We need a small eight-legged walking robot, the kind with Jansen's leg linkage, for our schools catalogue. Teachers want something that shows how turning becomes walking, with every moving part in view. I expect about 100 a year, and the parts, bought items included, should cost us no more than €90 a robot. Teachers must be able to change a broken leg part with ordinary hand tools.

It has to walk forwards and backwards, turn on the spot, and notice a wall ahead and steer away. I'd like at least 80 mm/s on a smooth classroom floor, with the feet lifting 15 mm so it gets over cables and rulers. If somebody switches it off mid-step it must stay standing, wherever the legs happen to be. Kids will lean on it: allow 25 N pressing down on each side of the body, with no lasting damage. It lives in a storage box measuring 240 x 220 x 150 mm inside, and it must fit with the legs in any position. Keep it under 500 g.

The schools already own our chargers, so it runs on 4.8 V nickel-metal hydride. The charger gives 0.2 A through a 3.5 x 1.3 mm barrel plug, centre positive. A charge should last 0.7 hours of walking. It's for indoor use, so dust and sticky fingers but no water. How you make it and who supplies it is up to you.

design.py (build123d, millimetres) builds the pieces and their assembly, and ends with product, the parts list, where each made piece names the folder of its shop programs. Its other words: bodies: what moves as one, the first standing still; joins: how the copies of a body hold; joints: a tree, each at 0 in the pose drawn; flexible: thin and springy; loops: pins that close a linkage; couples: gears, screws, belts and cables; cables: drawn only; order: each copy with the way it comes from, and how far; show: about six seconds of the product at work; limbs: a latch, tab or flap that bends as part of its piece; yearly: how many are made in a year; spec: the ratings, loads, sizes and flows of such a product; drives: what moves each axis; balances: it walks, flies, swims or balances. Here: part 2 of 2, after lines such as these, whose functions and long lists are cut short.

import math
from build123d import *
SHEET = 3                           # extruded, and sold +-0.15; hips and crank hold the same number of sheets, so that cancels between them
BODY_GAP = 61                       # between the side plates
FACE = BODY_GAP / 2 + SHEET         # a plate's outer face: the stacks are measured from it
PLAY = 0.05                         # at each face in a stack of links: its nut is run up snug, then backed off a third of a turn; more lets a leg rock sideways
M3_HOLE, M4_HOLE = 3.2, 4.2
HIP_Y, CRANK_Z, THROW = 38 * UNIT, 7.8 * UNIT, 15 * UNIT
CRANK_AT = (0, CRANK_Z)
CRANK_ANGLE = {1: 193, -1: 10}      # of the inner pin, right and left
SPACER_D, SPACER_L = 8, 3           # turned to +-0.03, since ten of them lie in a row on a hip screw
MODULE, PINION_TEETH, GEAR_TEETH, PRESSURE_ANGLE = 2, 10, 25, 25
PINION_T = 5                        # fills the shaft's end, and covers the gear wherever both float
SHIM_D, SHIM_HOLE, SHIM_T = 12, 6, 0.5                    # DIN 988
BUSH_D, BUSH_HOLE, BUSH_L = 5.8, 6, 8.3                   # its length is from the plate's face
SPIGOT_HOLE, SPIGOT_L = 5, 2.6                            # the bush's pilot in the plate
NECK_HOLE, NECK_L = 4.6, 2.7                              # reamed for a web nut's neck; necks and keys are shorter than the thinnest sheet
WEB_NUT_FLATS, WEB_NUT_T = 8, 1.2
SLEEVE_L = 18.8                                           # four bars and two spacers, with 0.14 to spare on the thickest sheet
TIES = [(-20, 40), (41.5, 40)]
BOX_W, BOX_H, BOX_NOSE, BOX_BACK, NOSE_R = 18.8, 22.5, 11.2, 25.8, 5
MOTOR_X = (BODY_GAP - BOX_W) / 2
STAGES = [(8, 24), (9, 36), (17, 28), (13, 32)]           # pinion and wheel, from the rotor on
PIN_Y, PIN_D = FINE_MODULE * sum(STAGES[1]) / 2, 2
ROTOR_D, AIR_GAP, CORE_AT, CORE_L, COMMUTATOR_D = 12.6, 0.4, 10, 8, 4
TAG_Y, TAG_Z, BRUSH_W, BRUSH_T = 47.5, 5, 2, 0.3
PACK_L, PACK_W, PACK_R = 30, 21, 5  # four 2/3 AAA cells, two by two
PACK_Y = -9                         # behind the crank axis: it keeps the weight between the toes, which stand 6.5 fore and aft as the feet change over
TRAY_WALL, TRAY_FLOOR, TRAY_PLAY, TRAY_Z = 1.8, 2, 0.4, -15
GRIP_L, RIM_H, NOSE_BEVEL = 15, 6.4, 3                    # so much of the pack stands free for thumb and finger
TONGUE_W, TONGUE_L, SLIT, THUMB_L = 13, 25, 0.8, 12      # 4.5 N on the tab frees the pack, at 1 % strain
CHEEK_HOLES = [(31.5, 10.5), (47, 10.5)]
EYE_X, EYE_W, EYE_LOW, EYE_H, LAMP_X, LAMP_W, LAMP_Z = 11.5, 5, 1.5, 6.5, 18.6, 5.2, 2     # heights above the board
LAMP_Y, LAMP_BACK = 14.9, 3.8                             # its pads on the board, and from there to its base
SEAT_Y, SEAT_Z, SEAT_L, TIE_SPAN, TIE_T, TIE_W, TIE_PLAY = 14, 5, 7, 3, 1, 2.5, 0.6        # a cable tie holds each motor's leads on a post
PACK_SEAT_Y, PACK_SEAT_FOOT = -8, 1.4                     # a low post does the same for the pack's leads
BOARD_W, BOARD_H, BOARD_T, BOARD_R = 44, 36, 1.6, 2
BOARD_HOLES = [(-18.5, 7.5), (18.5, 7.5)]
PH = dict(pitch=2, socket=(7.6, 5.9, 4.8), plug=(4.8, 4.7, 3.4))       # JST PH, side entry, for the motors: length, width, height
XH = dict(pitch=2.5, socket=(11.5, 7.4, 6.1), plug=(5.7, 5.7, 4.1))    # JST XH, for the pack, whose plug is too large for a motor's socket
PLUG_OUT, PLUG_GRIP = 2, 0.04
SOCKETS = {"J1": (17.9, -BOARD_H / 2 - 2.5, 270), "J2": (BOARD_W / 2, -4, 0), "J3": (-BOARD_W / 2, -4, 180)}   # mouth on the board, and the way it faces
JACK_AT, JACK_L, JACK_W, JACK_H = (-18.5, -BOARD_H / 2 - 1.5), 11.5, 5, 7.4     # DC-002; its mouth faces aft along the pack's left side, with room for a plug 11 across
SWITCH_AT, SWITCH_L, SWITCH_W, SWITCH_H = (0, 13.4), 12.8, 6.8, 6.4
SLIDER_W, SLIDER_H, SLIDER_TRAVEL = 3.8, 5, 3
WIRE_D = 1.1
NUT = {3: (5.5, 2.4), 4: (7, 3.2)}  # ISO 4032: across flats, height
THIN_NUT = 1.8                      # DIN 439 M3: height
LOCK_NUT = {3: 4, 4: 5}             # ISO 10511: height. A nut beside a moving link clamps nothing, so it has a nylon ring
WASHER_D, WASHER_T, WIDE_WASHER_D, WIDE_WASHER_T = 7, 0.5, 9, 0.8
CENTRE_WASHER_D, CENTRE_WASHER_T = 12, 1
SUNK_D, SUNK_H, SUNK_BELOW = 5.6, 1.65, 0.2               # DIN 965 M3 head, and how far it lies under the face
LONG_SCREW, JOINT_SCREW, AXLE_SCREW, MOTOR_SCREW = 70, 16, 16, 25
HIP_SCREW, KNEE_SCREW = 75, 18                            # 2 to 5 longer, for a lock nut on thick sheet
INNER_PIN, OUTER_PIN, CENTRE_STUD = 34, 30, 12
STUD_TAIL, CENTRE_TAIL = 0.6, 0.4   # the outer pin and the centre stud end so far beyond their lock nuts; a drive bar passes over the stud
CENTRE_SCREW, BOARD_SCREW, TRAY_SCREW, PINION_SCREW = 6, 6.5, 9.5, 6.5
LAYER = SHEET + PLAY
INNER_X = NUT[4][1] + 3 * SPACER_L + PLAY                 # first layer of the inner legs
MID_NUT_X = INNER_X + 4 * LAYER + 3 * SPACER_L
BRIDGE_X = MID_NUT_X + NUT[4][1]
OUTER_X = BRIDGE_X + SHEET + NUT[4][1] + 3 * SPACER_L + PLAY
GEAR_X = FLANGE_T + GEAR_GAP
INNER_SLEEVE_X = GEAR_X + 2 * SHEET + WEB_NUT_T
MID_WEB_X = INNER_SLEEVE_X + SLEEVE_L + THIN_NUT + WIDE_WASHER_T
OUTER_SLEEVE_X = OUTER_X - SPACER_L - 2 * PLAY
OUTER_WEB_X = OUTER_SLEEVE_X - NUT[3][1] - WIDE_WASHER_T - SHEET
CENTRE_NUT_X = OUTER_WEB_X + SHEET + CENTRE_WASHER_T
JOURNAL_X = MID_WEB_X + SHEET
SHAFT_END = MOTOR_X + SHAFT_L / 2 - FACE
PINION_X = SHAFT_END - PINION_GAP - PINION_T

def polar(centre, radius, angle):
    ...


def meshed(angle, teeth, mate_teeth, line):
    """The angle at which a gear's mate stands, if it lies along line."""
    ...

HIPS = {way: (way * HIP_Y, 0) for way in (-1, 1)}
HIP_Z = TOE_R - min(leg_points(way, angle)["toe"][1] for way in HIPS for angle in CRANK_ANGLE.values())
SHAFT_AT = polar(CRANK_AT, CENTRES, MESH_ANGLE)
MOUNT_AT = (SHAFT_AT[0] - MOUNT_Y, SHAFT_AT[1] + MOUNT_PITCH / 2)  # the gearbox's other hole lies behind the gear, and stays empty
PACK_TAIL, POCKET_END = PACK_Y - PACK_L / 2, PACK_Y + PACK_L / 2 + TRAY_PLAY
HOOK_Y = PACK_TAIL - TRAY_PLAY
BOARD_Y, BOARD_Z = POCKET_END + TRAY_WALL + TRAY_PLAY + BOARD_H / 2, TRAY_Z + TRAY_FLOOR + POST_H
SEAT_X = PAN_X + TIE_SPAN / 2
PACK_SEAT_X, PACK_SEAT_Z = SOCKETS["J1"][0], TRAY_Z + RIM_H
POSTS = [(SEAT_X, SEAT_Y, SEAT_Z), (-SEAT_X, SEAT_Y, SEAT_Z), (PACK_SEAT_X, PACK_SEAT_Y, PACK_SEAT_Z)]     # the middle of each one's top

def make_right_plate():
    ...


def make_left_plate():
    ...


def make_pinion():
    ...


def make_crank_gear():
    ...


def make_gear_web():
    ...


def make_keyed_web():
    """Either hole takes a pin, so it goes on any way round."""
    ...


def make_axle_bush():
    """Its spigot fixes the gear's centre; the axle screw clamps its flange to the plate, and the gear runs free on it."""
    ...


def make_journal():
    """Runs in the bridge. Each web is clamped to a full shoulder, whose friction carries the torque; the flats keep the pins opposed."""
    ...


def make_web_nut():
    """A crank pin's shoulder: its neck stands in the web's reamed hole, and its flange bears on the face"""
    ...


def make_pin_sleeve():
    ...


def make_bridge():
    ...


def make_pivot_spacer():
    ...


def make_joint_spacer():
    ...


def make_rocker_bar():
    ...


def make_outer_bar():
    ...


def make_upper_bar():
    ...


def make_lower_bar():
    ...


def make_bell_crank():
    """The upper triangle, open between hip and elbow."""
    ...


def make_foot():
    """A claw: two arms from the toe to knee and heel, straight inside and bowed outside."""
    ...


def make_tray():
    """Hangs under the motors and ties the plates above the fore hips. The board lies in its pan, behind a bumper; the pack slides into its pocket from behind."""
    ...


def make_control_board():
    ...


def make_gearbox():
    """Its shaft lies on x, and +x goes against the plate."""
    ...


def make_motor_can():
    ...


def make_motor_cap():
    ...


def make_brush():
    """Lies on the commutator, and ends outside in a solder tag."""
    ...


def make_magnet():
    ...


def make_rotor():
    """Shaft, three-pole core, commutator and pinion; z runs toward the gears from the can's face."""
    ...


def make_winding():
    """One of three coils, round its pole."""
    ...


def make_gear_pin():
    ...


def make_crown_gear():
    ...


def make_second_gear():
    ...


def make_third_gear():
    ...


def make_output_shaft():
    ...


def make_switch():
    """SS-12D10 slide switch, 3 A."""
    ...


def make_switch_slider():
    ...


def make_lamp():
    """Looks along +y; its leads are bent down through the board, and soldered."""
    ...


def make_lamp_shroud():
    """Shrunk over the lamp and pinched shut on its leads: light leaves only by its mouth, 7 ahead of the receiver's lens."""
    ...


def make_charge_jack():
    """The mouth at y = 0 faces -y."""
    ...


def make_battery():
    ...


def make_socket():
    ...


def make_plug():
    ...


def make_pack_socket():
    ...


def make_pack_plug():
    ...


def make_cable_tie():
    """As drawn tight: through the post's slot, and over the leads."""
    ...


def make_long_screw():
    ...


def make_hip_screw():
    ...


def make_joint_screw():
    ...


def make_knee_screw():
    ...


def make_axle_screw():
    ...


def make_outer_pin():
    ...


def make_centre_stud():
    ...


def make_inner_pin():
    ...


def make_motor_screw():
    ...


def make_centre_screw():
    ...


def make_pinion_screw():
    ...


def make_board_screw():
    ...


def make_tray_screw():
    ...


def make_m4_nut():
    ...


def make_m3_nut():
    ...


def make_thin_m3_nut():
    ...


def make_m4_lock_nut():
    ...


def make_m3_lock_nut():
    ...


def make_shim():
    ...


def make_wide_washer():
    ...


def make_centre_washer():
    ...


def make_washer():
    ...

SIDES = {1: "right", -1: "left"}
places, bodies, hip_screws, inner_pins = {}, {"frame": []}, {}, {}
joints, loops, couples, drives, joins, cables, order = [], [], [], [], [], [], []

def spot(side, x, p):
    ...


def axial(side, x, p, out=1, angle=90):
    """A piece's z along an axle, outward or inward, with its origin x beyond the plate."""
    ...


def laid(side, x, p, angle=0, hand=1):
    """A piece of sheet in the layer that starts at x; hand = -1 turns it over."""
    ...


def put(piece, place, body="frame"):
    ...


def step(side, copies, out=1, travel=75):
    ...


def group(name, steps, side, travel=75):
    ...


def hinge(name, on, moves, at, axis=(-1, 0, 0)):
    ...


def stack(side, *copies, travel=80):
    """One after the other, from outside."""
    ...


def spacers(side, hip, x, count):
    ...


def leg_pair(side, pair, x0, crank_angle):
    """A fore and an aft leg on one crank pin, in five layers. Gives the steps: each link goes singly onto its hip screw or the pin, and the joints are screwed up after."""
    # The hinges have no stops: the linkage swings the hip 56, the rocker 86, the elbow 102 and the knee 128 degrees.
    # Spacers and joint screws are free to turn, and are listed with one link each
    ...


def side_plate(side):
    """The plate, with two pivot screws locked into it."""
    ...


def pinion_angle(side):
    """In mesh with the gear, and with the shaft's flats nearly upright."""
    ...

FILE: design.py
def gearmotor(side):
    """Its boss and peg locate it, and one screw clamps it. Gives the steps."""
    name = SIDES[side]
    place = Pos(side * MOTOR_X, SHAFT_AT[0], SHAFT_AT[1] + HIP_Z) * Rot(0, 90 - 90 * side, 0)
    angle = pinion_angle(side)
    x, pin = MOTOR_X - FACE, (SHAFT_AT[0] - PIN_Y, SHAFT_AT[1])
    case = [put(piece, place) for piece in ("Gearbox", "Motor can", "Motor cap")] + [put("Gear pin", axial(side, x, pin))]
    for turn in (0, 180):
        case += [put("Brush", place * Pos(0, -TAG_Y, 0) * Rot(turn, 0, 0)), put("Magnet", place * Pos(0, -BOX_BACK - CORE_AT, 0) * Rot(turn, 0, 0))]
    shaft = put("Output shaft", axial(side, x, SHAFT_AT, 1, angle), f"{name} pinion")
    train, driver, phase = [shaft], f"{name} pinion", angle
    for piece, at, line, (small, large) in zip(("Third gear", "Second gear", "Crown gear"), (pin, SHAFT_AT, pin), (180, 0, 180), STAGES[::-1]):
        body, phase = f"{name} {piece.lower()}", meshed(phase, large, small, line)
        train.append(put(piece, axial(side, x, at, 1, phase), body))
        hinge(body, "frame", body, spot(side, x, at))
        couples.append({"follows": body, "drive": driver, "ratio": -large / small, "between": [train[-1], train[-2]], "unit": True})
        driver = body
    small, large = STAGES[0]
    across, up = polar((0, 0), 1, (180 - (phase - 180) * large) / small)
    nose, body = spot(side, x, (SHAFT_AT[0] - BOX_BACK, SHAFT_AT[1])), f"{name} rotor"
    spin = Plane(nose, x_dir=(-side * across, 0, up), z_dir=(0, 1, 0)).location
    rotor = put("Rotor", spin, body)
    coils = [put("Winding", spin * Pos(0, 0, -CORE_AT) * Rot(0, 0, turn), body) for turn in (0, 120, 240)]
    hinge(body, "frame", body, nose, [0, side, 0])
    couples.append({"follows": body, "drive": driver, "ratio": large / small, "between": [rotor, train[-1]], "unit": True})
    # On this rail a motor stalls at 0.9 A, which gives 0.1 N m at the crank; walking and speeding up ask 0.027.
    drives.append({"joint": f"{name} crank", "by": [case[1], rotor], "rated": 0.035, "peak": 0.1, "speed": 360})
    bolt = put("Motor screw", axial(side, -SUNK_BELOW, MOUNT_AT))
    return [step(side, case + train + [rotor] + coils, -1), *stack(side, bolt), step(side, [put("M3 nut", axial(side, -SHEET - BOX_W, MOUNT_AT, -1))], -1)]


def turning(side, piece, x, p, out=1):
    return put(piece, axial(side, x, p, out, CRANK_ANGLE[side]), f"{SIDES[side]} crank")


def crank_pins(side):
    """Inner and outer."""
    return [polar(CRANK_AT, THROW, CRANK_ANGLE[side] + turn) for turn in (0, 180)]


def thread_locked(copy, mate):
    """With a drop of medium thread lock"""
    joins.append([copy, mate, "glue"])
    return copy


def headed(side, piece, tip, web_x, p):
    """A crank pin with a web nut locked on as its head, which bears on the web at web_x. Gives the pin, and the first steps on the bench."""
    pin = turning(side, piece, tip, p)
    return pin, [{"put": [thread_locked(turning(side, "Web nut", web_x, p), pin)]}, *stack(side, pin)]


def gear_stage(side):
    """Axle bush, gear with its web and the inner pin, and pinion; all go on from outside while the plate is bare. Gives the steps."""
    name, (inner, _) = SIDES[side], crank_pins(side)
    crank, motor = f"{name} crank", f"{name} pinion"
    gear = turning(side, "Crank gear" if side > 0 else "Left crank gear", GEAR_X + SHEET, CRANK_AT, -1)
    inner_pins[side], bench = headed(side, "Inner pin", GEAR_X - WEB_NUT_T + INNER_PIN, GEAR_X, inner)
    bench += stack(side, gear, turning(side, "Gear web", GEAR_X + SHEET, CRANK_AT), turning(side, "Web nut", GEAR_X + 2 * SHEET, inner, -1))
    pinion = put("Pinion", axial(side, PINION_X + PINION_T, SHAFT_AT, -1, pinion_angle(side)), motor)
    hinge(crank, "frame", crank, spot(side, GEAR_X + SHEET, CRANK_AT))
    hinge(motor, "frame", motor, spot(side, MOTOR_X - FACE, SHAFT_AT))
    couples.append({"follows": motor, "drive": crank, "ratio": -GEAR_TEETH / PINION_TEETH, "between": [pinion, gear]})
    return [*stack(side, put("Axle bush", axial(side, -SPIGOT_L, CRANK_AT))), *group(f"{name} gear", bench, side),
            *stack(side, put("Washer", axial(side, BUSH_L, CRANK_AT)), put("Axle screw", axial(side, BUSH_L + WASHER_T, CRANK_AT))),
            step(side, [put("Washer", axial(side, -SHEET, CRANK_AT, -1))], -1), step(side, [put("M3 nut", axial(side, -SHEET - WASHER_T, CRANK_AT, -1))], -1),
            *stack(side, put("Shim", axial(side, (PINION_X - SHIM_T) / 2, SHAFT_AT), motor), pinion, put("Pinion screw", axial(side, SHAFT_END, SHAFT_AT), motor))]


def frame():
    """Each plate gets its motor and gears first, since the spare shaft ends come to stand 5 mm apart; then tie screws and tray join the two. Gives the tray."""
    tie_nuts = lambda side, x, out, angle: step(-1, [put("M4 nut", axial(side, x, tie, out, angle)) for tie in TIES])
    tray_screws = lambda side: step(side, [put("Tray screw", axial(side, 0, p)) for p in CHEEK_HOLES])
    order.extend([*side_plate(1), step(1, [put("Long screw", axial(1, 0, tie)) for tie in TIES]), tie_nuts(1, -SHEET, -1, 0), *gearmotor(1), *gear_stage(1)])
    tray = put("Tray", Pos(0, 0, TRAY_Z + HIP_Z))
    bench, plugs = control_board()
    order.extend([*group("tray", [{"put": [tray]}, *bench], -1), tray_screws(1), tie_nuts(-1, -SHEET, -1, 0)])
    order.extend([*group("left plate", [*side_plate(-1), *gearmotor(-1), *gear_stage(-1)], -1, 40), tie_nuts(-1, 0, 1, 90), tray_screws(-1), *plugs])
    return tray


BOARD_PLACE = Pos(0, BOARD_Y, BOARD_Z + HIP_Z)
MOUTHS = {ref: BOARD_PLACE * Pos(x, y, BOARD_T) * Rot(0, 0, way) for ref, (x, y, way) in SOCKETS.items()}


def control_board():
    """Gives the steps that screw it into the tray, and those that plug the motors in from below."""
    above = lambda copies: {"put": copies, "from": [0, 0, 1], "travel": 35}
    board, seat = put("Control board", BOARD_PLACE), BOARD_PLACE * Pos(*SWITCH_AT, BOARD_T)
    sockets = [put("Pack socket", MOUTHS["J1"]), put("Socket", MOUTHS["J2"]), put("Socket", MOUTHS["J3"])]
    switch = [put("Switch", seat), put("Switch slider", seat * Pos(-SLIDER_TRAVEL / 2, 0, 0), "power switch")]
    joints.append({"name": "power switch", "type": "slide", "on": "frame", "moves": "power switch", "at": list((seat * Pos(0, 0, SWITCH_H)).position),
                   "axis": [1, 0, 0], "range": [0, SLIDER_TRAVEL], "holds_by": switch})  # by the switch's own detent
    jack = put("Charge jack", BOARD_PLACE * Pos(*JACK_AT, BOARD_T))
    bases = [BOARD_PLACE * Pos(side * LAMP_X, LAMP_Y + LAMP_BACK, BOARD_T + LAMP_Z) for side in SIDES]
    lamps, shrouds = [put("Lamp", base) for base in bases], [put("Lamp shroud", base) for base in bases]
    joins.extend([part, board, "solder"] for part in (*sockets, jack, *lamps, switch[0]))
    joins.extend([shroud, lamp, "crimp"] for shroud, lamp in zip(shrouds, lamps))  # slid on at its full size, shrunk, and pinched while hot
    plugs = {1: put("Plug", MOUTHS["J2"]), -1: put("Plug", MOUTHS["J3"])}
    joins.extend([plug, socket, "press"] for plug, socket in zip(plugs.values(), sockets[1:]))  # a plug is held by its contacts and a friction lock
    bench = [{"put": [board]}, above([*sockets, jack, *lamps]), above(switch), {"put": shrouds, "from": [0, 1, 0], "travel": 15}]
    return ([{"group": "board", "steps": bench}, above(["@board"]), above([put("Board screw", BOARD_PLACE * Pos(*p, BOARD_T)) for p in BOARD_HOLES])],
            [{"put": [plug], "path": [[side * 8, 0, 0], [0, 0, -30]]} for side, plug in plugs.items()])


def wiring(tray):
    """The pack goes in last and stays plugged in; then all leads are tied down."""
    pack_z = TRAY_Z + TRAY_FLOOR + PACK_W / 2 + HIP_Z
    pack, plug = put("Battery", Pos(0, PACK_Y, pack_z)), put("Pack plug", MOUTHS["J1"])
    order.extend({"put": [copy], "from": [0, -1, 0], "travel": 60} for copy in (pack, plug))
    joins.extend([[pack, tray, "snap"], [plug, "Pack socket-1", "press"]])
    for x, y, z in POSTS:
        tie = put("Cable tie", Pos(x, y, z - TIE_SPAN + HIP_Z) * Rot(90, 0, 0))
        order.append({"put": [tie], "in_place": "tied"})
        joins.append([tie, tray, "tie"])
    outlet = lambda ref, series, k: (MOUTHS[ref] * Pos(PLUG_OUT, k * series["pitch"] / 2, series["socket"][2] / 2)).position
    aft, fore, bend = (0, -1, 0), (0, 1, 0), 4.5
    for k, colour in ((1, "red plastic"), (-1, "black plastic")):
        wire = lambda *through: cables.append({"d": WIRE_D, "finish": colour, "through": [["frame", list(p), list(way)] for p, way in through]})
        end, start = outlet("J1", XH, -k), PACK_W / 4 + k * XH["pitch"] / 2
        tied = [((PACK_SEAT_X - k * 0.6, PACK_SEAT_Y + way * SEAT_L / 2, PACK_SEAT_Z + WIRE_D / 2 + HIP_Z), fore) for way in (-1, 1)]
        wire(((start, PACK_TAIL, pack_z), aft), (((start + end.X) / 2, PACK_TAIL - (end.X - start) / 2, pack_z), (1, 0, 0)), ((end.X, PACK_TAIL, pack_z), fore), *tied, (end, fore))
        for side, ref in ((1, "J2"), (-1, "J3")):
            start, x = outlet(ref, PH, side * k), side * (BODY_GAP / 2 - 0.75)
            seat = lambda y: ((side * (SEAT_X + k * 0.6), y, SEAT_Z + WIRE_D / 2 + HIP_Z), aft)
            under, tag = SHAFT_AT[1] - BOX_H / 2 - 2 + 0.7 * k + HIP_Z, (x, SHAFT_AT[0] - TAG_Y, SHAFT_AT[1] + k * TAG_Z + HIP_Z)
            wire((start, (side, 0, 0)), ((start.X + side * bend, start.Y, start.Z + bend), (0, 0, 1)), seat(SEAT_Y + SEAT_L / 2), seat(SEAT_Y - SEAT_L / 2), ((side * SEAT_X, 0, under), aft),
                 ((x, tag[1] + 9, under), aft), ((x, tag[1] + 2 + 2 * k, under + 7), (0, 0, 1)), (tag, (0, -0.5 * (k > 0), 1)))


def walker_side(side):
    """Four legs and the rest of the crank, from the gear outward."""
    name, angle, (inner, outer) = SIDES[side], CRANK_ANGLE[side], crank_pins(side)
    crank = lambda *where: turning(side, *where)
    thread = lambda *copies: order.extend(stack(side, *copies))
    bridge_nut = lambda way, x: thread_locked(put("M4 nut", axial(side, x, HIPS[way])), hip_screws[side][way])

    # Inner legs. The middle nuts set their play on the hips, and two more clamp the bridge against them.
    thread(crank("Pin sleeve", INNER_SLEEVE_X, inner), crank("Pin spacer", INNER_X - PLAY - SPACER_L, inner))
    for hip in HIPS.values():
        thread(*spacers(side, hip, NUT[4][1], 3))
    links, closing = leg_pair(side, "inner", INNER_X, angle)
    order.extend(links + closing)
    for way, hip in HIPS.items():
        count = 3 if way > 0 else 4
        thread(*spacers(side, hip, MID_NUT_X - count * SPACER_L, count), bridge_nut(way, MID_NUT_X))
    thread(crank("Thin M3 nut", INNER_SLEEVE_X + SLEEVE_L, inner), crank("Wide washer", MID_WEB_X - WIDE_WASHER_T, inner))

    # On the bench, the centre screw clamps the middle web to one end of the journal, and the stud for the outer web is locked into the other.
    journal, x = crank("Journal", JOURNAL_X - NECK_L, CRANK_AT), MID_WEB_X - CENTRE_WASHER_T
    bench = stack(-side, crank("Keyed web", MID_WEB_X, CRANK_AT), crank("Centre washer", x, CRANK_AT), thread_locked(crank("Centre screw", x, CRANK_AT, -1), journal))
    bench += stack(side, thread_locked(crank("Centre stud", CENTRE_NUT_X + LOCK_NUT[3] + CENTRE_TAIL, CRANK_AT), journal))
    order.extend(group(f"{name} middle web", [{"put": [journal]}, *bench], side))

    # The inner pin's last nut is drawn tight once the bridge has centred the journal.
    thread(thread_locked(crank("Web nut", JOURNAL_X, inner, -1), inner_pins[side]), put("Bridge", laid(side, BRIDGE_X, (0, 0), 90 + 90 * side, -side)))
    thread(*[bridge_nut(way, BRIDGE_X + SHEET) for way in HIPS])
    x = OUTER_WEB_X + SHEET
    _, bench = headed(side, "Outer pin", OUTER_SLEEVE_X + SLEEVE_L + LOCK_NUT[3] + STUD_TAIL, OUTER_WEB_X, outer)
    bench += stack(side, crank("Keyed web", OUTER_WEB_X, CRANK_AT), crank("Wide washer", x, outer), crank("M3 nut", x + WIDE_WASHER_T, outer))
    order.extend(group(f"{name} outer web", bench, side))
    thread(crank("Centre washer", x, CRANK_AT), crank("M3 lock nut", CENTRE_NUT_X, CRANK_AT))

    # Outer legs, end nuts. The pin's is drawn tight on the sleeve, and so locks the nut at the web.
    thread(crank("Pin sleeve", OUTER_SLEEVE_X, outer), crank("Pin spacer", OUTER_SLEEVE_X + PLAY, outer))
    for hip in HIPS.values():
        thread(*spacers(side, hip, BRIDGE_X + SHEET + NUT[4][1], 3))
    links, closing = leg_pair(side, "outer", OUTER_X, angle + 180)
    order.extend(links)
    thread(*[put("M4 lock nut", axial(side, OUTER_X + (4 if way > 0 else 3) * LAYER, hip)) for way, hip in HIPS.items()], crank("M3 lock nut", OUTER_SLEEVE_X + SLEEVE_L, outer))
    order.extend(closing)


carrier = frame()
for side in SIDES:
    walker_side(side)
wiring(carrier)


def copies(piece, shape):
    return [place * shape for place in places[piece]]


if __name__ == "__main__":
    assembly = Compound(children=[
        *copies("Right plate", make_right_plate()),  # Right plate
        *copies("Left plate", make_left_plate()),  # Left plate
        *copies("Pinion", make_pinion()),  # Pinion
        *copies("Crank gear", make_crank_gear()),  # Crank gear
        *copies("Left crank gear", make_crank_gear()),  # Left crank gear
        *copies("Gear web", make_gear_web()),  # Gear web
        *copies("Keyed web", make_keyed_web()),  # Keyed web
        *copies("Axle bush", make_axle_bush()),  # Axle bush
        *copies("Journal", make_journal()),  # Journal
        *copies("Web nut", make_web_nut()),  # Web nut
        *copies("Pin sleeve", make_pin_sleeve()),  # Pin sleeve
        *copies("Bridge", make_bridge()),  # Bridge
        *copies("Bell crank", make_bell_crank()),  # Bell crank
        *copies("Foot", make_foot()),  # Foot
        *copies("Rocker bar", make_rocker_bar()),  # Rocker bar
        *copies("Outer bar", make_outer_bar()),  # Outer bar
        *copies("Upper bar", make_upper_bar()),  # Upper bar
        *copies("Lower bar", make_lower_bar()),  # Lower bar
        *copies("Pivot spacer", make_pivot_spacer()),  # Pivot spacer
        *copies("Pin spacer", make_pivot_spacer()),  # Pin spacer
        *copies("Joint spacer", make_joint_spacer()),  # Joint spacer
        *copies("Tray", make_tray()),  # Tray
        *copies("Control board", make_control_board()),  # Control board
        *copies("Gearbox", make_gearbox()),  # Gearbox
        *copies("Motor can", make_motor_can()),  # Motor can
        *copies("Motor cap", make_motor_cap()),  # Motor cap
        *copies("Brush", make_brush()),  # Brush
        *copies("Magnet", make_magnet()),  # Magnet
        *copies("Rotor", make_rotor()),  # Rotor
        *copies("Winding", make_winding()),  # Winding
        *copies("Gear pin", make_gear_pin()),  # Gear pin
        *copies("Crown gear", make_crown_gear()),  # Crown gear
        *copies("Second gear", make_second_gear()),  # Second gear
        *copies("Third gear", make_third_gear()),  # Third gear
        *copies("Output shaft", make_output_shaft()),  # Output shaft
        *copies("Battery", make_battery()),  # Battery
        *copies("Switch", make_switch()),  # Switch
        *copies("Switch slider", make_switch_slider()),  # Switch slider
        *copies("Socket", make_socket()),  # Socket
        *copies("Plug", make_plug()),  # Plug
        *copies("Pack socket", make_pack_socket()),  # Pack socket
        *copies("Pack plug", make_pack_plug()),  # Pack plug
        *copies("Charge jack", make_charge_jack()),  # Charge jack
        *copies("Lamp", make_lamp()),  # Lamp
        *copies("Lamp shroud", make_lamp_shroud()),  # Lamp shroud
        *copies("Long screw", make_long_screw()),  # Long screw
        *copies("Hip screw", make_hip_screw()),  # Hip screw
        *copies("Joint screw", make_joint_screw()),  # Joint screw
        *copies("Knee screw", make_knee_screw()),  # Knee screw
        *copies("Axle screw", make_axle_screw()),  # Axle screw
        *copies("Inner pin", make_inner_pin()),  # Inner pin
        *copies("Outer pin", make_outer_pin()),  # Outer pin
        *copies("Centre screw", make_centre_screw()),  # Centre screw
        *copies("Centre stud", make_centre_stud()),  # Centre stud
        *copies("Motor screw", make_motor_screw()),  # Motor screw
        *copies("Pinion screw", make_pinion_screw()),  # Pinion screw
        *copies("Board screw", make_board_screw()),  # Board screw
        *copies("Tray screw", make_tray_screw()),  # Tray screw
        *copies("M4 nut", make_m4_nut()),  # M4 nut
        *copies("M3 nut", make_m3_nut()),  # M3 nut
        *copies("Thin M3 nut", make_thin_m3_nut()),  # Thin M3 nut
        *copies("M4 lock nut", make_m4_lock_nut()),  # M4 lock nut
        *copies("M3 lock nut", make_m3_lock_nut()),  # M3 lock nut
        *copies("Shim", make_shim()),  # Shim
        *copies("Wide washer", make_wide_washer()),  # Wide washer
        *copies("Centre washer", make_centre_washer()),  # Centre washer
        *copies("Cable tie", make_cable_tie()),  # Cable tie
        *copies("Washer", make_washer()),  # Washer
    ])


def made(folder, material, finish="white plastic"):
    return {"folder": folder, "material": material, "finish": finish}


def unit(name, material, finish, grams):
    return {"bought": name, "material": material, "finish": finish, "grams": grams}


def machine_screw(kind, d, length, head, finish, grade="8.8"):
    return {"bought": f"{kind} M{d}x{length}, class {grade}", "material": "steel", "finish": finish,
            "threads": [{"male": True, "d": d, "pitch": {3: 0.5, 4: 0.7}[d], "from": [0, 0, -head], "to": [0, 0, -length]}]}


GEARMOTOR = "TT gear motor, 3 to 6 V DC, with 48:1 gearbox and double shaft"
SWITCH = "slide switch SS-12D10, 3 A"
ACETAL = "acetal (POM)"

product = {
    "name": "Eight-legged Jansen walker",
    "yearly": 100,
    "pieces": {
        "Right plate": made("right_plate", ACETAL),
        "Left plate": made("left_plate", ACETAL),
        "Pinion": made("pinion", ACETAL),
        "Crank gear": made("crank_gear", ACETAL),
        "Left crank gear": made("crank_gear", ACETAL, "#918e88 plastic"),
        "Gear web": made("gear_web", ACETAL),
        "Keyed web": made("keyed_web", ACETAL),
        "Axle bush": made("axle_bush", "brass C360", "brass"),
        "Journal": made("journal", "aluminium 6061-T6", "aluminium"),
        "Web nut": made("web_nut", "brass C360", "brass"),
        "Pin sleeve": made("pin_sleeve", "brass C260", "brass"),
        "Bridge": made("bridge", ACETAL),
        "Bell crank": made("bell_crank", ACETAL),
        "Foot": made("foot", ACETAL),
        "Rocker bar": made("rocker_bar", ACETAL),
        "Outer bar": made("outer_bar", ACETAL),
        "Upper bar": made("upper_bar", ACETAL),
        "Lower bar": made("lower_bar", ACETAL),
        "Pivot spacer": made("pivot_spacer", ACETAL, "#7dbb2a plastic"),
        "Pin spacer": made("pivot_spacer", ACETAL, "#358a4a plastic"),
        "Joint spacer": made("joint_spacer", ACETAL, "#358a4a plastic"),
        "Tray": made("tray", "PETG", "light grey plastic"),  # an opaque grade, which stops infrared
        "Control board": {"folder": "control_board", "material": "FR4", "finish": "green plastic"},
        "Gearbox": unit(GEARMOTOR, "ABS", "#d9a606 plastic", 7),
        "Motor can": unit(GEARMOTOR, "steel", "#7c7c7c paint", 5.9),  # dull zinc plate
        "Motor cap": unit(GEARMOTOR, "PA6", "#7c7c7c plastic", 1.7),
        "Brush": unit(GEARMOTOR, "phosphor bronze", "brass", 0.06),
        "Magnet": unit(GEARMOTOR, "ferrite", "black plastic", 2.4),
        "Rotor": unit(GEARMOTOR, "steel", "blackened steel", 4.5),
        "Winding": unit(GEARMOTOR, "copper", "copper", 0.8),
        "Gear pin": unit(GEARMOTOR, "steel", "zinc steel", 0.4),
        "Crown gear": unit(GEARMOTOR, ACETAL, "white plastic", 0.4),
        "Second gear": unit(GEARMOTOR, ACETAL, "white plastic", 1.1),
        "Third gear": unit(GEARMOTOR, ACETAL, "white plastic", 0.6),
        "Output shaft": unit(GEARMOTOR, ACETAL, "#a8a8a8 plastic", 1.6),
        "Switch": unit(SWITCH, "steel", "zinc steel", 1.5),
        "Switch slider": unit(SWITCH, "PA6", "black plastic", 0.2),
        "Battery": {"bought": "NiMH battery pack 4.8 V 400 mAh, 4 x 2/3 AAA, with 1.75 A resettable fuse and leads", "finish": "light grey plastic", "grams": 31},
        "Socket": {"bought": "JST S2B-PH-K socket 2 A", "material": "PA6", "finish": "white plastic", "grams": 0.2},
        "Plug": {"bought": "JST PHR-2 plug 2 A", "material": "PA6", "finish": "white plastic", "grams": 0.1},
        "Pack socket": {"bought": "JST S2B-XH-A socket 3 A", "material": "PA6", "finish": "white plastic", "grams": 0.3},
        "Pack plug": {"bought": "JST XHP-2 plug 3 A", "material": "PA6", "finish": "white plastic", "grams": 0.2},
        "Charge jack": {"bought": "DC-002 barrel jack 3.5 x 1.3, 1 A", "material": "PA6", "finish": "black plastic", "grams": 0.6},
        "Lamp": {"bought": "infrared LED, 3 mm, 940 nm, 1.3 V, 0.07 W", "finish": "clear", "grams": 0.1},
        "Lamp shroud": {"bought": "black heat-shrink tube 4.8 to 2.4, adhesive-lined, 8 long", "material": "LDPE", "finish": "black plastic", "flexible": True},
        "Long screw": machine_screw("JIS B 1111 pan head screw", 4, LONG_SCREW, 0, "zinc steel"),
        "Hip screw": machine_screw("JIS B 1111 pan head screw", 4, HIP_SCREW, 0, "zinc steel"),
        "Joint screw": {"bought": f"ISO7045 M3x{JOINT_SCREW}"},
        "Knee screw": {"bought": f"ISO7045 M3x{KNEE_SCREW}"},  # also at the top of each fore leg, where four layers lie too
        "Axle screw": {"bought": f"ISO7045 M3x{AXLE_SCREW}"},
        "Inner pin": {"bought": f"ROD M3x{INNER_PIN}"},
        "Outer pin": machine_screw("DIN 913 socket stud", 3, OUTER_PIN, 0, "zinc steel", "A2-70"),
        "Centre screw": machine_screw("ultra-low head socket screw", 3, CENTRE_SCREW, 0, "zinc steel", "4.8"),
        "Centre stud": machine_screw("DIN 913 socket stud", 3, CENTRE_STUD, 0, "zinc steel", "A2-70"),
        "Motor screw": machine_screw("DIN 965 countersunk screw", 3, MOTOR_SCREW, SUNK_H, "blackened steel"),
        "Pinion screw": {"bought": f"washer-head tapping screw 2.2 x {PINION_SCREW}", "material": "steel", "finish": "blackened steel",
                         "threads": [{"male": True, "d": 2.2, "pitch": -0.8, "from": [0, 0, 0], "to": [0, 0, -PINION_SCREW]}]},
        "Board screw": {"bought": f"TAPPING 2.2x{BOARD_SCREW}"},
        "Tray screw": {"bought": f"TAPPING 2.2x{TRAY_SCREW}"},
        # The nuts are zinc plated and dyed yellow or blue
        "M4 nut": {"bought": "ISO4032 M4", "finish": "#c4b02c paint"},
        "M3 nut": {"bought": "ISO4032 M3", "finish": "#1646a8 paint"},
        "Thin M3 nut": {"bought": "DIN 439 thin nut M3", "material": "steel", "finish": "#1646a8 paint",
                        "threads": [{"male": False, "d": 3, "pitch": 0.5, "from": [0, 0, 0], "to": [0, 0, THIN_NUT]}]},
        "M4 lock nut": {"bought": "ISO10511 M4", "finish": "#c4b02c paint"},
        "M3 lock nut": {"bought": "ISO10511 M3", "finish": "#1646a8 paint"},
        "Shim": {"bought": f"DIN 988 shim washer {SHIM_HOLE} x {SHIM_D} x {SHIM_T}", "material": "steel", "finish": "zinc steel"},
        "Washer": {"bought": "ISO7089 M3"},
        "Wide washer": {"bought": "DIN 9021 wide washer M3", "material": "steel", "finish": "zinc steel"},
        "Centre washer": {"bought": f"fender washer {M3_HOLE} x {CENTRE_WASHER_D} x {CENTRE_WASHER_T}", "material": "steel", "finish": "zinc steel"},
        "Cable tie": {"bought": "cable tie 2.5 x 100", "material": "PA6", "finish": "white plastic", "flexible": True},
    },
    "bodies": bodies,
    "joins": joins,
    "joints": joints,
    "loops": loops,
    "couples": couples,
    "drives": drives,

    "limbs": [{"name": "pack latch", "of": carrier, "box": [[-(TONGUE_W + SLIT) / 2, HOOK_Y - THUMB_L - 1, -1], [(TONGUE_W + SLIT) / 2, HOOK_Y + TONGUE_L, RIM_H]],
               "at": [0, HOOK_Y + TONGUE_L, HIP_Z + TRAY_Z + TRAY_FLOOR / 2], "axis": [1, 0, 0], "range": [0, 7]}],
    "balances": True,  # it walks, but needs no power to stand: its weight stays between the carrying toes at every crank angle
    # Two rails: 4.8 V from the NiMH pack, 0.55 A walking and 1.7 A with both motors stalled; from it an MCP1703A makes 3.3 V, 40 mA, for controller and eyes
    #   Pack: its own fuse, red and black lead to the keyed XH plug J1, then a 1.5 A resettable fuse and the 3 A slide switch, which cuts drives and controller;
    #   a diode across the rail trips the fuse if a pack is wired the wrong way round.
    #   Right motor: DRV8833 bridge B, PH plug J2, two leads over the tray's post and under the gearbox to its tags. Left motor: bridge A, plug J3, likewise.
    #   100 nF across each motor's plug takes up its brush noise.
    #   A jammed motor takes 0.9 A: the ATtiny1614 reads that on the bridge's 0.15 ohm shunt and stops it; failing that, its own 0.35 A resettable fuse opens.
    #   Two infrared eyes, each a shrouded lamp pulsed at 38 kHz and a TSSP58038 receiver that ignores daylight, stand on the board and need no cable.
    #   The ATtiny is programmed at three pads; its firmware is no part of this design.
    #   The pack stays plugged in, and is charged through the jack J4 and a 0.35 A resettable fuse, from a four-cell NiMH charger of 0.2 A, with the switch off.
    #   There is no brake, encoder or fan, and no lead crosses a joint.
    "cables": cables,
    "order": order,
    "show": [{"move": {"right crank": 720, "left crank": 720}, "seconds": 2.5, "steady": True},
             {"move": {"right crank": 360, "left crank": 360}, "seconds": 1.5, "steady": True},
             {"move": {"right crank": 900, "left crank": -180}, "seconds": 2, "steady": True}],
    "spec": {"grams": 400, "volts": 4.8, "run_hours": 0.7,
             "loads": [{"on": plate, "newtons": 25, "way": [0, 0, -1]} for plate in ("Right plate-1", "Left plate-1")]},  # a hand laid hard on its back
}
